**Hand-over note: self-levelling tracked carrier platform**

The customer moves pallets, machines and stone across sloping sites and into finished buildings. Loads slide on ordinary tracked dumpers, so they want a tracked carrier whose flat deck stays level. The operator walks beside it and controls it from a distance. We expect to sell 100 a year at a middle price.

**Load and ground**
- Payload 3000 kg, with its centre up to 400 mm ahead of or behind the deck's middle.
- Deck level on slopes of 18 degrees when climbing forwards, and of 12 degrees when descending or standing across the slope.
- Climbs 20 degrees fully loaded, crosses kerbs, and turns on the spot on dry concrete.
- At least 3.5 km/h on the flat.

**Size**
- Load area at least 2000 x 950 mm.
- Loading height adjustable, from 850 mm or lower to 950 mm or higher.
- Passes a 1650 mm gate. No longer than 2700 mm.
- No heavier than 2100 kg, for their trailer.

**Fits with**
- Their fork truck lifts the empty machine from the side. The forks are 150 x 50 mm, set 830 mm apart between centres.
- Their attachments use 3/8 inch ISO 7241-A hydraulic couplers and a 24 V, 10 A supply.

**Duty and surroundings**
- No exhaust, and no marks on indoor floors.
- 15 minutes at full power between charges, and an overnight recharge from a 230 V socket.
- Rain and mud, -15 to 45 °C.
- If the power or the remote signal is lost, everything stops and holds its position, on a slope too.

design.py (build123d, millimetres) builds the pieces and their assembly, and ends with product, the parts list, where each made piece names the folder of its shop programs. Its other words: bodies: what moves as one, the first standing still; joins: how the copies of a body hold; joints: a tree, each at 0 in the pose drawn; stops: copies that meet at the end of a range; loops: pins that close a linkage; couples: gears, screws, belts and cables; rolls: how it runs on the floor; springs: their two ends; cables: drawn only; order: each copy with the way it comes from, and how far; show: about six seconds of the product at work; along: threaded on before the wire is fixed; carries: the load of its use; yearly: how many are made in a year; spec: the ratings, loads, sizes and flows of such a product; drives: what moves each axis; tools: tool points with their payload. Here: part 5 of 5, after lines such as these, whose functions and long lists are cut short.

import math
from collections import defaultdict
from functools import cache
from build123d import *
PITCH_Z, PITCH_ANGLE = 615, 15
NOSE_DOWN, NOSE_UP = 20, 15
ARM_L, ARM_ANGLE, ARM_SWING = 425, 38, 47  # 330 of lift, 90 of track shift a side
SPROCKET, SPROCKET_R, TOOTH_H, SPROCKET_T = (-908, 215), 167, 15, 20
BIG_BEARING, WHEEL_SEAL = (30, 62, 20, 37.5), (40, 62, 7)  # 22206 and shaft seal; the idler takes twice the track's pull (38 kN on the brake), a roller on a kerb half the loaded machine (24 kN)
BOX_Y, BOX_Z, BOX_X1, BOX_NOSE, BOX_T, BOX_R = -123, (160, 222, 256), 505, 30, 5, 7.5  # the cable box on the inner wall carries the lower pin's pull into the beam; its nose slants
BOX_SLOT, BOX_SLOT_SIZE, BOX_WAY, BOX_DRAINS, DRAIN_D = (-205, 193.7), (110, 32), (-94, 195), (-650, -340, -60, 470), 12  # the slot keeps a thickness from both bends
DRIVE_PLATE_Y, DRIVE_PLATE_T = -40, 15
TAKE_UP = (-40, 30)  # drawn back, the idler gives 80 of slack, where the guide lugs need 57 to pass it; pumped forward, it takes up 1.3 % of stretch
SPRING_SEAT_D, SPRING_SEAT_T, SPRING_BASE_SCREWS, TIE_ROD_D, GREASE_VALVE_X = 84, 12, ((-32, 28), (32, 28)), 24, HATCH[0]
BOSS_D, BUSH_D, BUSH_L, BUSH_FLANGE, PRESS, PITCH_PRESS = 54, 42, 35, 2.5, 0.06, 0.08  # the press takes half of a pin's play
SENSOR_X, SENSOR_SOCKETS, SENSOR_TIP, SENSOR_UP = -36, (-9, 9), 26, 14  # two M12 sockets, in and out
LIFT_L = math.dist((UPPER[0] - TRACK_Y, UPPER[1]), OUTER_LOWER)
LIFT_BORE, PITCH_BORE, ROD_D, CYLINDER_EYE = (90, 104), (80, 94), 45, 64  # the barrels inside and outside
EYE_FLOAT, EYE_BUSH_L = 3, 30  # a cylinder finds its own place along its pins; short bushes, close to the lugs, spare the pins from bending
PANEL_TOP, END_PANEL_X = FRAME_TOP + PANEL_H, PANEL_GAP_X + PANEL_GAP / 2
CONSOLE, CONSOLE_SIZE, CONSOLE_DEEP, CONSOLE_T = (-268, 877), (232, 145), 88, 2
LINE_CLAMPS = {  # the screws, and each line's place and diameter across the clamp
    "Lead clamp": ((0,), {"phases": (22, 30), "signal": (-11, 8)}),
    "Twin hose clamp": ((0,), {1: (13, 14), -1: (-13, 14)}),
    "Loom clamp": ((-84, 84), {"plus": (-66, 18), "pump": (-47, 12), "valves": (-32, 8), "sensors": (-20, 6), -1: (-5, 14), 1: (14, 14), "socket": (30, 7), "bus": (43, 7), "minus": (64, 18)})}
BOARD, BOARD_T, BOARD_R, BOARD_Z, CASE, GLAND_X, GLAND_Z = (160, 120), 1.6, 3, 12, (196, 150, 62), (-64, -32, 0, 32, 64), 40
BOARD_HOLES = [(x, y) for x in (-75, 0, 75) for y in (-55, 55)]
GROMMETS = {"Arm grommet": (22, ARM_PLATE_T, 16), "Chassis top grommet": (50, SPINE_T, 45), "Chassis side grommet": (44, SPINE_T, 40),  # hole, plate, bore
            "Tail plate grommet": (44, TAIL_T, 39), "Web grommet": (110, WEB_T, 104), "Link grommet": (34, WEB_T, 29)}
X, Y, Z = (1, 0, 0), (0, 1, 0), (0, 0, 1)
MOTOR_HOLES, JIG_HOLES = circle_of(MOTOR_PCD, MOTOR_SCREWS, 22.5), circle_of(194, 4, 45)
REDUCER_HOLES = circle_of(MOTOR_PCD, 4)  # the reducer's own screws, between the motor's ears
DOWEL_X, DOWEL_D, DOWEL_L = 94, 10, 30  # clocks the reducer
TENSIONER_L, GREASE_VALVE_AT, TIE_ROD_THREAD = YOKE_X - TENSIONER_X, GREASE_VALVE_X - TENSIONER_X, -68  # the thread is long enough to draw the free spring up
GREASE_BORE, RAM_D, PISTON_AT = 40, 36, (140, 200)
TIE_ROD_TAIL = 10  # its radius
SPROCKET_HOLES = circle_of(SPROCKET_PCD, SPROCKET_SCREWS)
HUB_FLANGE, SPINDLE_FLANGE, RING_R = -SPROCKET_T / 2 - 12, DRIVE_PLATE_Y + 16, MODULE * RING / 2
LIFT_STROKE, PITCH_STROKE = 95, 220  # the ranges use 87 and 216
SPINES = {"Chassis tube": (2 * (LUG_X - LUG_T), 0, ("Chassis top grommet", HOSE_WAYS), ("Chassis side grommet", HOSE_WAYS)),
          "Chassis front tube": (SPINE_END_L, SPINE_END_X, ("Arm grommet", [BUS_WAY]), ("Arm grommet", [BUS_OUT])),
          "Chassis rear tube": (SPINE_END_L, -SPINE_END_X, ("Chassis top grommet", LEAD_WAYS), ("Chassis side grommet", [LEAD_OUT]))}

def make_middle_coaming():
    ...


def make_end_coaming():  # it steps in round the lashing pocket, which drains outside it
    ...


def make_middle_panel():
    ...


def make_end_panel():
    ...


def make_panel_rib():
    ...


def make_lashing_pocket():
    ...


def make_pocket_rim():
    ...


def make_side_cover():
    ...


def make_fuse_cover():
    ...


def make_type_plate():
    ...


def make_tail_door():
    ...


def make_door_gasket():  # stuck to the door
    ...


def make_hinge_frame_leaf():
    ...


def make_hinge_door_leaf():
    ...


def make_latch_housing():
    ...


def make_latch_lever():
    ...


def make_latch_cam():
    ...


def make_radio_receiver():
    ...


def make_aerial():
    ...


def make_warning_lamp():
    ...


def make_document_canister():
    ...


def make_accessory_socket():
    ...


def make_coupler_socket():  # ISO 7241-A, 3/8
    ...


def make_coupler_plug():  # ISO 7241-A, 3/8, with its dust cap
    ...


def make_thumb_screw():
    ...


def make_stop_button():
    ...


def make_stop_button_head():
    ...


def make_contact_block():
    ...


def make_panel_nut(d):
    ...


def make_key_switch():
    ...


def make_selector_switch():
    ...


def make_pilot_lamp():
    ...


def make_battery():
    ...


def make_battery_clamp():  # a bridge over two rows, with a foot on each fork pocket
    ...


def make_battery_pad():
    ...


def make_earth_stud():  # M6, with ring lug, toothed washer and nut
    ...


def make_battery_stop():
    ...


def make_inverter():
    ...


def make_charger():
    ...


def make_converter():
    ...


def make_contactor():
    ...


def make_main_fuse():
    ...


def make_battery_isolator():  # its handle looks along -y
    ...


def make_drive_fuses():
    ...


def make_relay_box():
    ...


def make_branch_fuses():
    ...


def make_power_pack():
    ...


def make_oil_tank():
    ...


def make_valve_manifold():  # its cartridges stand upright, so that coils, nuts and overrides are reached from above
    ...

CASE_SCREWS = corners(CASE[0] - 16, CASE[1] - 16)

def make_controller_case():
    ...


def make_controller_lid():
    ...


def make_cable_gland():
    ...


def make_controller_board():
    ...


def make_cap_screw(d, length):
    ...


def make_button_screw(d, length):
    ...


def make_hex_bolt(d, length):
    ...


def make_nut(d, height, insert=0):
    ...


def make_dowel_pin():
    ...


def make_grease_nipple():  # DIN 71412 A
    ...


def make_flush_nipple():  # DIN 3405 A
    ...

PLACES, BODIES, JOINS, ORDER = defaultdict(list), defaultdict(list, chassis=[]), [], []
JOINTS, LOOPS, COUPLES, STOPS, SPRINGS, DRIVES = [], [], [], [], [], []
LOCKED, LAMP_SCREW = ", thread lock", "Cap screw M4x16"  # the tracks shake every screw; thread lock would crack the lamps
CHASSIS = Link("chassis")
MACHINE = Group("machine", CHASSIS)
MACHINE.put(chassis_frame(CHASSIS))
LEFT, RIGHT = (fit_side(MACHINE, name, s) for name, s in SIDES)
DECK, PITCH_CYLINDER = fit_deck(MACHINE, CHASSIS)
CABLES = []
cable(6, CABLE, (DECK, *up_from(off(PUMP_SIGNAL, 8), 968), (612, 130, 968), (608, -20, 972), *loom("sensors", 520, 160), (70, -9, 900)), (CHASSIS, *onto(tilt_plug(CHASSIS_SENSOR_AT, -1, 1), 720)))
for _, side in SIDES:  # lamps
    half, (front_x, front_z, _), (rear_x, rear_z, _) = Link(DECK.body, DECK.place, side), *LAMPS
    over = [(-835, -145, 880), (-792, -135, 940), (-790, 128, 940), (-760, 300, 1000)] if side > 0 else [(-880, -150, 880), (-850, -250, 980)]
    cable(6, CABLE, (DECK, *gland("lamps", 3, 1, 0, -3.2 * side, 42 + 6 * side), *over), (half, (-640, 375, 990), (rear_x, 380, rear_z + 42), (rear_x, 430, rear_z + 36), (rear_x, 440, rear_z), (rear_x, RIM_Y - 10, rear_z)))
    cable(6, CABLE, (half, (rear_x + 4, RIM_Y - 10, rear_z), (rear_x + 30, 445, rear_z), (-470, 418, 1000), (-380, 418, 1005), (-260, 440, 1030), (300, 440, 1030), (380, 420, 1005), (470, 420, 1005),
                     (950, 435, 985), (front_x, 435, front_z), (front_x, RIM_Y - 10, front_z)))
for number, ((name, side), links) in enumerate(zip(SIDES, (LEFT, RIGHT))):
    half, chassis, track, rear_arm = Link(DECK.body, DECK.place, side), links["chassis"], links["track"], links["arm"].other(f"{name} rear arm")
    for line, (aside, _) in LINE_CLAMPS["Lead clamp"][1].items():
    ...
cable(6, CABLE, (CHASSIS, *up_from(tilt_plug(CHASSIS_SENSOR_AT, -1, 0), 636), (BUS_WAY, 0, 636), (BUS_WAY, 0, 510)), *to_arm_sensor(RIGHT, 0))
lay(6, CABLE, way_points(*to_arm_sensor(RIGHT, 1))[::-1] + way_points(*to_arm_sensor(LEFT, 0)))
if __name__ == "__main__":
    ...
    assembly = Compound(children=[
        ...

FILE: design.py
        *[at * make_middle_coaming() for at in PLACES["Middle coaming"]],  # Middle coaming
        *[at * make_end_coaming() for at in PLACES["End coaming"]],  # End coaming
        *[at * make_middle_panel() for at in PLACES["Middle panel"]],  # Middle panel
        *[at * make_end_panel() for at in PLACES["End panel"]],  # End panel
        *[at * make_panel_rib() for at in PLACES["Panel rib"]],  # Panel rib
        *[at * make_lashing_pocket() for at in PLACES["Lashing pocket"]],  # Lashing pocket
        *[at * make_pocket_rim() for at in PLACES["Pocket rim"]],  # Pocket rim
        *[at * make_side_cover() for at in PLACES["Side cover"]],  # Side cover
        *[at * make_fuse_cover() for at in PLACES["Fuse cover"]],  # Fuse cover
        *[at * make_type_plate() for at in PLACES["Type plate"]],  # Type plate
        *[at * make_tail_door() for at in PLACES["Tail door"]],  # Tail door
        *[at * make_door_gasket() for at in PLACES["Door gasket"]],  # Door gasket
        *[at * make_hinge_frame_leaf() for at in PLACES["Hinge frame leaf"]],  # Hinge frame leaf
        *[at * make_hinge_door_leaf() for at in PLACES["Hinge door leaf"]],  # Hinge door leaf
        *[at * make_latch_housing() for at in PLACES["Latch housing"]],  # Latch housing
        *[at * make_latch_lever() for at in PLACES["Latch lever"]],  # Latch lever
        *[at * make_latch_cam() for at in PLACES["Latch cam"]],  # Latch cam
        *[at * make_radio_receiver() for at in PLACES["Radio receiver"]],  # Radio receiver
        *[at * make_aerial() for at in PLACES["Aerial"]],  # Aerial
        *[at * make_warning_lamp() for at in PLACES["Warning lamp"]],  # Warning lamp
        *[at * make_document_canister() for at in PLACES["Document canister"]],  # Document canister
        *[at * make_accessory_socket() for at in PLACES["Accessory socket"]],  # Accessory socket
        *[at * make_coupler_socket() for at in PLACES["Coupler socket"]],  # Coupler socket
        *[at * make_coupler_plug() for at in PLACES["Coupler plug"]],  # Coupler plug
        *[at * make_thumb_screw() for at in PLACES["Thumb screw"]],  # Thumb screw
        *[at * make_stop_button() for at in PLACES["Stop button"]],  # Stop button
        *[at * make_stop_button_head() for at in PLACES["Stop button head"]],  # Stop button head
        *[at * make_contact_block() for at in PLACES["Contact block"]],  # Contact block
        *[at * make_panel_nut(12) for at in PLACES["Panel nut M12"]],  # Panel nut M12
        *[at * make_panel_nut(22) for at in PLACES["Panel nut M22"]],  # Panel nut M22
        *[at * make_key_switch() for at in PLACES["Key switch"]],  # Key switch
        *[at * make_selector_switch() for at in PLACES["Selector switch"]],  # Selector switch
        *[at * make_pilot_lamp() for at in PLACES["Pilot lamp"]],  # Pilot lamp
        *[at * make_battery() for at in PLACES["Battery"]],  # Battery
        *[at * make_battery_clamp() for at in PLACES["Battery clamp"]],  # Battery clamp
        *[at * make_battery_pad() for at in PLACES["Battery pad"]],  # Battery pad
        *[at * make_earth_stud() for at in PLACES["Earth stud"]],  # Earth stud
        *[at * make_battery_stop() for at in PLACES["Battery stop"]],  # Battery stop
        *[at * make_inverter() for at in PLACES["Inverter"]],  # Inverter
        *[at * make_inverter() for at in PLACES["Pump controller"]],  # Pump controller
        *[at * make_charger() for at in PLACES["Charger"]],  # Charger
        *[at * make_converter() for at in PLACES["Converter"]],  # Converter
        *[at * make_contactor() for at in PLACES["Contactor"]],  # Contactor
        *[at * make_main_fuse() for at in PLACES["Main fuse"]],  # Main fuse
        *[at * make_battery_isolator() for at in PLACES["Battery isolator"]],  # Battery isolator
        *[at * make_drive_fuses() for at in PLACES["Drive fuses"]],  # Drive fuses
        *[at * make_relay_box() for at in PLACES["Precharge relay"]],  # Precharge relay
        *[at * make_relay_box() for at in PLACES["Socket relay"]],  # Socket relay
        *[at * make_branch_fuses() for at in PLACES["Branch fuses"]],  # Branch fuses
        *[at * make_power_pack() for at in PLACES["Power pack"]],  # Power pack
        *[at * make_oil_tank() for at in PLACES["Oil tank"]],  # Oil tank
        *[at * make_valve_manifold() for at in PLACES["Valve manifold"]],  # Valve manifold
        *[at * make_controller_case() for at in PLACES["Controller case"]],  # Controller case
        *[at * make_controller_lid() for at in PLACES["Controller lid"]],  # Controller lid
        *[at * make_cable_gland() for at in PLACES["Cable gland"]],  # Cable gland
        *[at * make_controller_board() for at in PLACES["Controller board"]],  # Controller board
        *[at * make_nut(20, 10) for at in PLACES["Lock nut M20"]],  # Lock nut M20
        *[at * make_nut(12, 10.8, 3.6) for at in PLACES["Nut M12"]],  # Nut M12
        *[at * make_nut(16, 14.8, 4.8) for at in PLACES["Nut M16"]],  # Nut M16
        *[at * make_nut(24, 21.5, 7.2) for at in PLACES["Nut M24"]],  # Nut M24
        *[at * make_dowel_pin() for at in PLACES["Dowel pin"]],  # Dowel pin
        *[at * make_grease_nipple() for at in PLACES["Grease nipple"]],  # Grease nipple
        *[at * make_flush_nipple() for at in PLACES["Flush nipple"]],  # Flush nipple
        *[at * make_button_screw(4, 8) for at in PLACES["Button screw M4x8, thread lock"]],  # Button screw M4x8, thread lock
        *[at * make_button_screw(4, 12) for at in PLACES["Button screw M4x12, thread lock"]],  # Button screw M4x12, thread lock
        *[at * make_button_screw(5, 8) for at in PLACES["Button screw M5x8, thread lock"]],  # Button screw M5x8, thread lock
        *[at * make_button_screw(5, 12) for at in PLACES["Button screw M5x12, thread lock"]],  # Button screw M5x12, thread lock
        *[at * make_button_screw(5, 25) for at in PLACES["Button screw M5x25, thread lock"]],  # Button screw M5x25, thread lock
        *[at * make_button_screw(6, 10) for at in PLACES["Button screw M6x10, thread lock"]],  # Button screw M6x10, thread lock
        *[at * make_button_screw(6, 12) for at in PLACES["Button screw M6x12, thread lock"]],  # Button screw M6x12, thread lock
        *[at * make_cap_screw(3, 6) for at in PLACES["Cap screw M3x6, thread lock"]],  # Cap screw M3x6, thread lock
        *[at * make_cap_screw(4, 16) for at in PLACES["Cap screw M4x16"]],  # Cap screw M4x16
        *[at * make_cap_screw(5, 12) for at in PLACES["Cap screw M5x12, thread lock"]],  # Cap screw M5x12, thread lock
        *[at * make_cap_screw(5, 20) for at in PLACES["Cap screw M5x20, thread lock"]],  # Cap screw M5x20, thread lock
        *[at * make_cap_screw(5, 45) for at in PLACES["Cap screw M5x45, thread lock"]],  # Cap screw M5x45, thread lock
        *[at * make_cap_screw(6, 12) for at in PLACES["Cap screw M6x12, thread lock"]],  # Cap screw M6x12, thread lock
        *[at * make_cap_screw(6, 14) for at in PLACES["Cap screw M6x14, thread lock"]],  # Cap screw M6x14, thread lock
        *[at * make_cap_screw(6, 30) for at in PLACES["Cap screw M6x30, thread lock"]],  # Cap screw M6x30, thread lock
        *[at * make_cap_screw(6, 40) for at in PLACES["Cap screw M6x40, thread lock"]],  # Cap screw M6x40, thread lock
        *[at * make_cap_screw(6, 50) for at in PLACES["Cap screw M6x50, thread lock"]],  # Cap screw M6x50, thread lock
        *[at * make_cap_screw(8, 20) for at in PLACES["Cap screw M8x20, thread lock"]],  # Cap screw M8x20, thread lock
        *[at * make_cap_screw(8, 30) for at in PLACES["Cap screw M8x30, thread lock"]],  # Cap screw M8x30, thread lock
        *[at * make_cap_screw(10, 30) for at in PLACES["Cap screw M10x30, thread lock"]],  # Cap screw M10x30, thread lock
        *[at * make_cap_screw(12, 30) for at in PLACES["Cap screw M12x30, thread lock"]],  # Cap screw M12x30, thread lock
        *[at * make_cap_screw(12, 40) for at in PLACES["Cap screw M12x40, thread lock"]],  # Cap screw M12x40, thread lock
        *[at * make_hex_bolt(12, 140) for at in PLACES["Hex bolt M12x140"]],  # Hex bolt M12x140
        *[at * make_hex_bolt(16, 180) for at in PLACES["Hex bolt M16x180"]],  # Hex bolt M16x180
    ])


def made(material, finish, *names):
    return {name: {"folder": name.lower().replace(" ", "_"), "material": material, "finish": finish} for name in names}


def thread(male, d, pitch, z0, z1, *places):
    return [{"male": male, "d": d, "pitch": pitch, "from": [*p, z0], "to": [*p, z1]} for p in places or [(0, 0)]]


def bought(what, finish, material=None, grams=None, threads=None):
    return {key: value for key, value in (("bought", what), ("finish", finish), ("material", material), ("grams", grams), ("threads", threads)) if value}


RED, BLACK, GREY, ZINC, PLASTIC, STEEL = "#e5302f paint", "#26272b paint", "#3b3f42 paint", "zinc steel", "black plastic", "steel"
PLATE, SHEET = "structural steel S355", "mild steel S235"
REDUCER = "planetary hub reducer 56:1, 3000 N m, oil bath, with face seal"
MOTOR = "AC travel motor 48 V 5.3 kW S2 30 min, 40 N m up to 1250 rpm (57 peak), field-weakened to 3550 rpm, class H, IP67, with spring brake 24 V 60 N m, encoder and thermistor"  # the battery lasts no longer at full power
LIFT = f"hydraulic cylinder {LIFT_BORE[0]}/{ROD_D} x {LIFT_STROKE}, 315 bar, each eye with a bronze bush {EYE_BUSH_L} long at either end, with double counterbalance valve set to 290 bar"
TILT = f"hydraulic cylinder {PITCH_BORE[0]}/{ROD_D} x {PITCH_STROKE}, 315 bar, with double counterbalance valve set to 290 bar"
TENSIONER = f"track tensioner, grease cylinder {GREASE_BORE} x {TAKE_UP[1] - TAKE_UP[0]}, 500 bar, with spring flange and tie rod"
HINGE, LATCH_UNIT = "screw-on hinge 40 x 56, zinc", "quarter-turn latch with lever and detent"

STOP_UNIT = "emergency stop button 22 mm, 40 mm head, twist release"
STANDARDS = {"Cap screw": "ISO4762", "Button screw": "ISO7380", "Hex bolt": "ISO4017", "Nut": "ISO7040"}

pieces = {
    **made(PLATE, BLACK, "Left beam half", "Right beam half", "Beam web", "Nose web", "Nose plate", "Beam doubler", "Tail gusset", "Tensioner seat", "Spring base", "Roller pad", "Box cap", "Tail plate", "Track eye", "Track pivot plate", "Track middle lug", "Carrier bracket", "Drive plate", "Lid tab",
           "Idler disc", "Idler hub", "Yoke arm", "Yoke bridge", "Upper rail", "Lower rail", "Arm cheek", "Link cheek", "Front arm top", "Rear arm top", "Arm bottom", "Link strip", "Belly plate", "Arm boss",
           *SPINES, "Chassis end plate", "Chassis middle lug", "Saddle", "Pitch boss", "Deck lug", "Clevis lug", "Wear strip", "Twin keeper", "Axle keeper", "Left cable box", "Right cable box"),
    **made(SHEET, BLACK, "Guard half", "Guard hood", "Guard lid", "Hatch cover", "Sensor cover", "Chassis cover", "Fuse cover", "Type plate"),
    **made(PLATE, RED, "Side rim", "End rim", "Fork pocket", "Left wall", "Right wall", "Left tail wall", "Right tail wall", "Front wall", "Rear wall", "Main web", "Deck bulkhead",
           "Cylinder lug", "Middle floor", "Tail floor", "Deck eye", "Battery stop", "Side cover"),
    **made(SHEET, RED, "Loom bar", "Step plate", "Console", "Nose floor", "Tail skid", "Tail door"),
    **made(PLATE, GREY, "Top frame", "Panel rib"),
    **made(SHEET, GREY, "Middle panel", "End panel", "Pocket rim", "Middle coaming", "End coaming"),
    **made(PLATE, ZINC, "Carrier keeper", "Roller washer"),
    **made(SHEET, ZINC, "Battery clamp"),
    **made("steel C45", BLACK, "Track roller", "Carrier roller"),
    **made("steel C45", STEEL, "Carrier axle"),
    **made("alloy steel 42CrMo4", STEEL, "Idler axle", "Roller axle"),  # from quenched and tempered bar, as are the pins
    **made("steel C45", ZINC, "Roller collar", "Idler collar"),
    **made("alloy steel 42CrMo4", "blackened steel", "Arm pin", "Pitch pin", "Clevis pin", "Cylinder pin"),
    **made("phosphor bronze", "bronze", "Arm bush", "Pitch bush"),
    **made("wear steel 450 HB", BLACK, "Sprocket"),
    **made("spring steel", BLACK, "Recoil spring"),
    **made("foam", "black rubber", "Battery pad"),
    **made("FR4", "green plastic", "Controller board"),
    "Rubber track": bought("rubber track 250 x 48.5 x 96, non-marking, with steel cords and cores", "#8d8a89 rubber", "rubber", 62000),
    "Tensioner cylinder": bought(TENSIONER, BLACK, STEEL, threads=thread(True, TIE_ROD_D, 3, SPRING_SEAT_T, TIE_ROD_THREAD)
                                 + [{"male": False, "d": 10, "pitch": 1, "from": [TIE_ROD_TAIL, 0, GREASE_VALVE_AT], "to": [0, 0, GREASE_VALVE_AT]}]),
    "Tensioner ram": bought(TENSIONER, "chrome", STEEL, threads=thread(False, 12, 1.75, TENSIONER_L, TENSIONER_L - 28)),
    "Grease valve": bought("track adjuster valve M10x1 with cone-head nipple, 500 bar", ZINC, STEEL, threads=thread(True, 10, 1, 0, -7)),
    "Reducer spindle": bought(REDUCER, BLACK, STEEL, threads=thread(False, 12, 1.75, DRIVE_PLATE_Y, SPINDLE_FLANGE, *MOTOR_HOLES, *REDUCER_HOLES)),
    "Reducer hub": bought(REDUCER, BLACK, STEEL, threads=thread(False, 10, 1.5, -SPROCKET_T / 2, HUB_FLANGE, *SPROCKET_HOLES)),
    "Reducer cap": bought(REDUCER, BLACK, STEEL),
    **{f"Reducer {part}": bought(REDUCER, STEEL, STEEL) for part in ("sun shaft", "fast planet", "slow planet", "carrier", "face seal", "bearing inner ring", "bearing outer ring")},
    **{f"Motor {part}": bought(MOTOR, BLACK, "aluminium") for part in ("housing", "encoder")},
    "Motor stator": bought(MOTOR, "copper", STEEL),
    **{f"Motor {part}": bought(MOTOR, STEEL, STEEL) for part in ("rotor", "brake", "brake disc", "encoder ring", "bearing inner ring", "bearing outer ring")},
    "Lift barrel": bought(LIFT, BLACK, STEEL, threads=thread(False, 8, 1, CYLINDER_EYE / 2 + 1, BUSH_D / 2)),
    "Lift rod": bought(LIFT, "chrome", STEEL, threads=thread(False, 8, 1, -CYLINDER_EYE / 2 - 1, -BUSH_D / 2, (0, LIFT_L))),
    "Lift bush": bought(LIFT, "bronze", "phosphor bronze"),
    **{f"Pitch {part}": bought(TILT, finish, STEEL) for part, finish in (("barrel", BLACK), ("rod", "chrome"))},
    **{f"Bearing 6204 {ring} ring": bought("BEARING 6204", STEEL) for ring in ("inner", "outer")},  # 2RS, sealed
    **{f"Bearing 22206 {ring} ring": bought("spherical roller bearing 22206 E C3, 30 x 62 x 20, C0 60 kN", STEEL, STEEL) for ring in ("inner", "outer")},
    **{f"{wheel} seal": bought("rotary shaft seal {} x {} x {}, type AS, NBR".format(*WHEEL_SEAL), "black rubber", "rubber NBR") for wheel in ("Roller", "Idler")},
    **{f"{where} shim": bought(f"pack of shim rings {size}, steel, DIN 988", STEEL, STEEL) for where, size in (("Arm", "35 x 45"), ("Pitch", "50 x 62"), ("Roller", "45 x 55"))},
    "Carrier shim": bought("pack of shim washers 13 x 26, steel", STEEL, STEEL),
    "Angle sensor": bought("two-channel CAN tilt sensor 24 V, IP67, M12 in and out", PLASTIC, "PBT-GF30", 90,
                           [{"male": True, "d": 12, "pitch": 1, "from": [x, SENSOR_TIP - 8, SENSOR_UP], "to": [x, SENSOR_TIP, SENSOR_UP]} for x in SENSOR_SOCKETS]),
    **{f"{kind.title()} plug": bought(f"M12 cable plug, 5 poles, A-coded, {kind}, IP67", PLASTIC, "PA6", 15, thread(False, 12, 1, -6, 0)) for kind in ("straight", "angled")},
    "Terminating plug": bought("M12 CAN terminating plug 120 ohm, 5 poles, A-coded, IP67", PLASTIC, "PA6", 10, thread(False, 12, 1, -6, 0)),
    "Slot grommet": bought(f"oblong cable grommet {BOX_SLOT_SIZE[0]} x {BOX_SLOT_SIZE[1]} for {BOX_T} mm plate", "black rubber", "rubber EPDM"),
    **{name: bought("rubber-lined clamp for lines of " + ", ".join(str(d) for _, d in lines.values()) + " mm, with cover plate", PLASTIC, "PA6") for name, (_, lines) in LINE_CLAMPS.items()},
    "Door gasket": bought("self-adhesive V seal 8 x 7.5, soft EPDM sponge, 0.05 N/mm at 2 of squeeze", "black rubber", "foam"),
    **{name: bought(f"cable grommet {hole} x {bore} for {t} mm plate", "black rubber", "rubber EPDM") for name, (hole, t, bore) in GROMMETS.items()},
    "Hose clamp": bought("hose clamp DIN 3015, 18 mm", PLASTIC, "PP"),
    "Grease nipple": bought("cone-head lubricator M8x1, zinc plated", ZINC, STEEL, threads=thread(True, 8, 1, 0, -5.5)),
    "Flush nipple": bought("flush grease nipple M8x1, DIN 3405 A", ZINC, STEEL, threads=thread(True, 8, 1, 0, -5.5)),
    "Dowel pin": bought(f"hardened dowel pin {DOWEL_D} m6 x {DOWEL_L}, steel, ISO 8734", "ground steel", STEEL),
    "Lock nut M20": bought("ISO4035 M20x1.5", ZINC),
    "Lashing pocket": bought("weld-on lashing pocket 54 x 54 x 27, 800 daN", BLACK, STEEL),
    "Warning lamp": bought("LED warning lamp 24 V 3 W, amber, IP67", "#d9a45a plastic", "PC", 70),
    "Thumb screw": bought("knurled thumb screw M6x12 with nylon locking patch", PLASTIC, STEEL, 12, thread(True, 6, 1, 0, -12)),
    "Document canister": bought("manual canister 90 x 330 with screwed lid", PLASTIC, "PP"),
    "Accessory socket": bought("attachment socket 24 V 10 A with cap, IP67", PLASTIC, "PA6"),
    "Coupler socket": bought("quick coupler ISO 7241-A 3/8, bulkhead socket", "blackened steel", STEEL, threads=thread(True, 20, 1.5, 0, -26)),
    "Coupler plug": bought("quick coupler ISO 7241-A 3/8, bulkhead plug", "blackened steel", STEEL, threads=thread(True, 20, 1.5, 0, -26)),
    "Aerial": bought("flat aerial 2.4 GHz", PLASTIC, "PA6"),
    "Radio receiver": bought("radio remote control receiver 24 V, CAN, two monitored stop relays 8 A (PL d) that open on stop or loss of signal, IP67, sold as a set with its paired transmitter", PLASTIC, "PA6", 350),  # the operator carries the transmitter, with its hold-to-run joysticks and stop button
    "Stop button": bought(STOP_UNIT, PLASTIC, "PA6", threads=thread(True, 22, 1.5, 0, -13)),
    "Stop button head": bought(STOP_UNIT, "red plastic", "PA6"),
    "Key switch": bought("key switch 22 mm, two positions", PLASTIC, "PA6", threads=thread(True, 22, 1.5, 0, -13)),
    "Contact block": bought("clip-on contact block, two poles, 24 V 10 A", "grey plastic", "PA6"),
    "Selector switch": bought("toggle switch 12 mm, 24 V 6 A, with boot", PLASTIC, "PA6", threads=thread(True, 12, 0.75, 0, -12)),
    "Pilot lamp": bought("pilot lamp 12 mm, LED 24 V 0.5 W", "green plastic", "PC", threads=thread(True, 12, 0.75, 0, -12)),
    **{f"Panel nut M{d}": bought(f"panel nut M{d}x{pitch}", PLASTIC, "PA6", threads=thread(False, d, pitch, -CONSOLE_T, -CONSOLE_T - 5)) for d, pitch in ((22, 1.5), (12, 0.75))},
    **{f"Hinge {leaf} leaf": bought(HINGE, BLACK, "zinc") for leaf in ("frame", "door")},
    **{f"Latch {part}": bought(LATCH_UNIT, BLACK, "zinc") for part in ("housing", "lever")},
    "Latch cam": bought("latch cam 32 mm with square hole", ZINC, STEEL),
    "Battery": bought("AGM traction battery 6 V 180 Ah", "grey plastic", "PP", 31000),
    "Inverter": bought("traction inverter 48 V 275 A, battery current limited to 190 A, CAN, IP65, with brake output and an enable input that cuts torque and brake", "aluminium", "aluminium", 2800),
    "Pump controller": bought("pump inverter 48 V 200 A, battery current limited to 110 A, CAN, IP65, with an enable input that cuts torque", "aluminium", "aluminium", 2800),
    "Charger": bought("high-frequency battery charger 230 V to 48 V 45 A, IP66, with mains inlet and a contact that opens on mains", "aluminium", "aluminium", 8000),
    "Earth stud": bought("weld-on earthing stud M6 with ring lug, toothed washer and lock nut", "copper", STEEL),
    "Converter": bought("DC/DC converter 48 V to 24 V 25 A, fused, IP67", "aluminium", "aluminium", 900),
    "Contactor": bought("sealed main contactor 48 V 400 A, coil 24 V 0.5 A, with mirror contact, IP66", PLASTIC, "PA6", 900),
    "Main fuse": bought("covered fuse holder with fuse 355 A 80 V", PLASTIC, "PA6", 250),
    "Battery isolator": bought("battery isolator 48 V 400 A, lockable, IP67", PLASTIC, "PA6", 500),
    "Drive fuses": bought("covered three-way fuse holder with fuses 200 A, 200 A and 125 A, 80 V", PLASTIC, "PA6", 450),
    "Precharge relay": bought("precharge relay 48 V with resistor 22 ohm 50 W, coil 24 V, IP67", PLASTIC, "PA6", 150),
    "Socket relay": bought("relay 24 V 30 A with blade fuse 10 A, IP67", PLASTIC, "PA6", 90),
    "Branch fuses": bought("covered two-way fuse holder with fuses 80 A and 15 A, 80 V", PLASTIC, "PA6", 120),
    "Power pack": bought("hydraulic power pack, motor 48 V 3 kW IP54 with gear pump 4 cm3, 280 bar, and elbows", BLACK, STEEL, 19500),
    "Oil tank": bought("oil tank 18 l with return filter and breather", BLACK, STEEL),
    "Valve manifold": bought("valve manifold, four upright proportional 4/3 cartridges 24 V with manual overrides, IP67, with relief valve 250 bar", "aluminium", "aluminium", 11000),
    "Controller case": bought("die-cast enclosure 196 x 150 x 62, IP67", "aluminium", "aluminium", threads=thread(False, 4, 0.7, CASE[2], CASE[2] - 14, *CASE_SCREWS)
                              + thread(False, 3, 0.5, BOARD_Z, BOARD_Z - 8, *BOARD_HOLES)
                              + [{"male": False, "d": 20, "pitch": 1.5, "from": [x, s * CASE[1] / 2, GLAND_Z], "to": [x, s * (CASE[1] / 2 - 4), GLAND_Z]} for x in GLAND_X for s in (1, -1)]),
    "Controller lid": bought("lid with gasket for the enclosure 196 x 150", "aluminium", "aluminium"),
    "Cable gland": bought("cable gland M20x1.5, IP68", "grey plastic", "PA6", threads=thread(True, 20, 1.5, 0, -8)),
    **{name: bought(f"{STANDARDS[kind]} {size}", ZINC if kind in ("Hex bolt", "Nut") else "blackened steel")
       for name in PLACES for kind, _, size in [name.removesuffix(LOCKED).rpartition(" ")] if kind in STANDARDS},
}

product = {
    "name": "Self-levelling tracked carrier, 3000 kg",
    "yearly": 100,
    "pieces": pieces,
    "bodies": dict(BODIES),
    "joins": JOINS,
    "joints": JOINTS,
    "loops": LOOPS,
    "couples": COUPLES,
    "stops": STOPS,
    "springs": SPRINGS,
    "drives": DRIVES,
    "rolls": {"along": list(X), "wheels": []},  # it runs on its two tracks, which the sprockets drive; no wheel touches the floor
    "carries": [{"on": ["Middle panel-1", "End panel-1", "End panel-2"], "newtons": 29400}],
    "tools": [{"on": "Middle panel-1", "at": DECK.point((0, 0, PANEL_TOP)), "payload_kg": 3000}],
    # Supply rails
    #   48 V, 355 A: eight 6 V blocks in series, through the isolator and the main fuse, on 95 mm2. Full rated power draws 333 A.
    #     Behind the contactor each inverter has a fuse and a lead of its own: 200 A on 50 mm2 for each track, 125 A on 35 mm2 for the pump.
    #     Before it, through the branch fuses, lie the charger (80 A), and the converter with the precharge relay (15 A), which fills the inverters through 22 ohm before the contactor closes.
    #   24 V, 25 A: the converter, through the key switch to the controller (10 A fuse), which feeds receiver, sensors, valves and lamps; and through the socket relay (10 A fuse) to the accessory socket.
    #   230 V: the charger's inlet, behind the tail door. Its earth goes on to a stud on the frame; the 48 V side is isolated from the frame.
    # Loads
    #   Travel motors (5.3 kW, 275 A peak): left and right inverter, three 50 mm2 cores of class 125 C, which 30 minutes at the rated 193 A take from 45 to 85 C.
    #     Their brakes (24 V 1.5 A), encoders and thermistors: the same inverter, 8 mm cable.
    #   Pump motor (3 kW): pump controller, three 35 mm2 cores.
    #   Controller outputs, each proof against a short: 1 to 8 the valve coils (24 V 0.8 A, one to a section at a time), 9 lamps, 10 socket relay, 11 contactor, 12 precharge relay.
    #   Tilt sensors on deck, chassis and both arms, receiver and inverters: CAN bus from one to the next, 120 ohm at each end, with 24 V in the same cable.
    # Stop circuit: two channels of contacts, which do not pass the processor
    #   A: the stop button's first contact and the receiver's first stop relay, in series, feed the coils of contactor and precharge relay.
    #   B: their second contacts, in series, feed the valves and the socket relay and, through the charger's contact, the enable inputs of the three inverters.
    #   Either channel stops all motion: without power the brakes close and the holding valves lock the cylinders. With the mains lead in, the inverters stay off.
    #   The controller reads back both channels, the enable line and the contactor's mirror contact before each start; a watchdog chip resets it, which opens every output.
    "cables": CABLES,
    "order": ORDER + MACHINE.steps,
    "show": [
        {"move": {"pitch": -PITCH_ANGLE}, "seconds": 1},
        {"move": {"left lift": ARM_SWING, "right lift": ARM_SWING}, "seconds": 1.2},
        {"move": {"roll": 900, "left drive": 293, "right drive": 293}, "seconds": 1.6},
        {"move": {"left lift": 0, "pitch": -PITCH_ANGLE - NOSE_UP}, "seconds": 1.1},
        {"move": {"right lift": 0, "pitch": 0}, "seconds": 1.1},
    ],
    "spec": {"grams": 1855000, "size": [None, 1460, None], "volts": 48, "watts": 13600, "use": "vehicle, outdoor", "celsius": [-15, 45]},
}
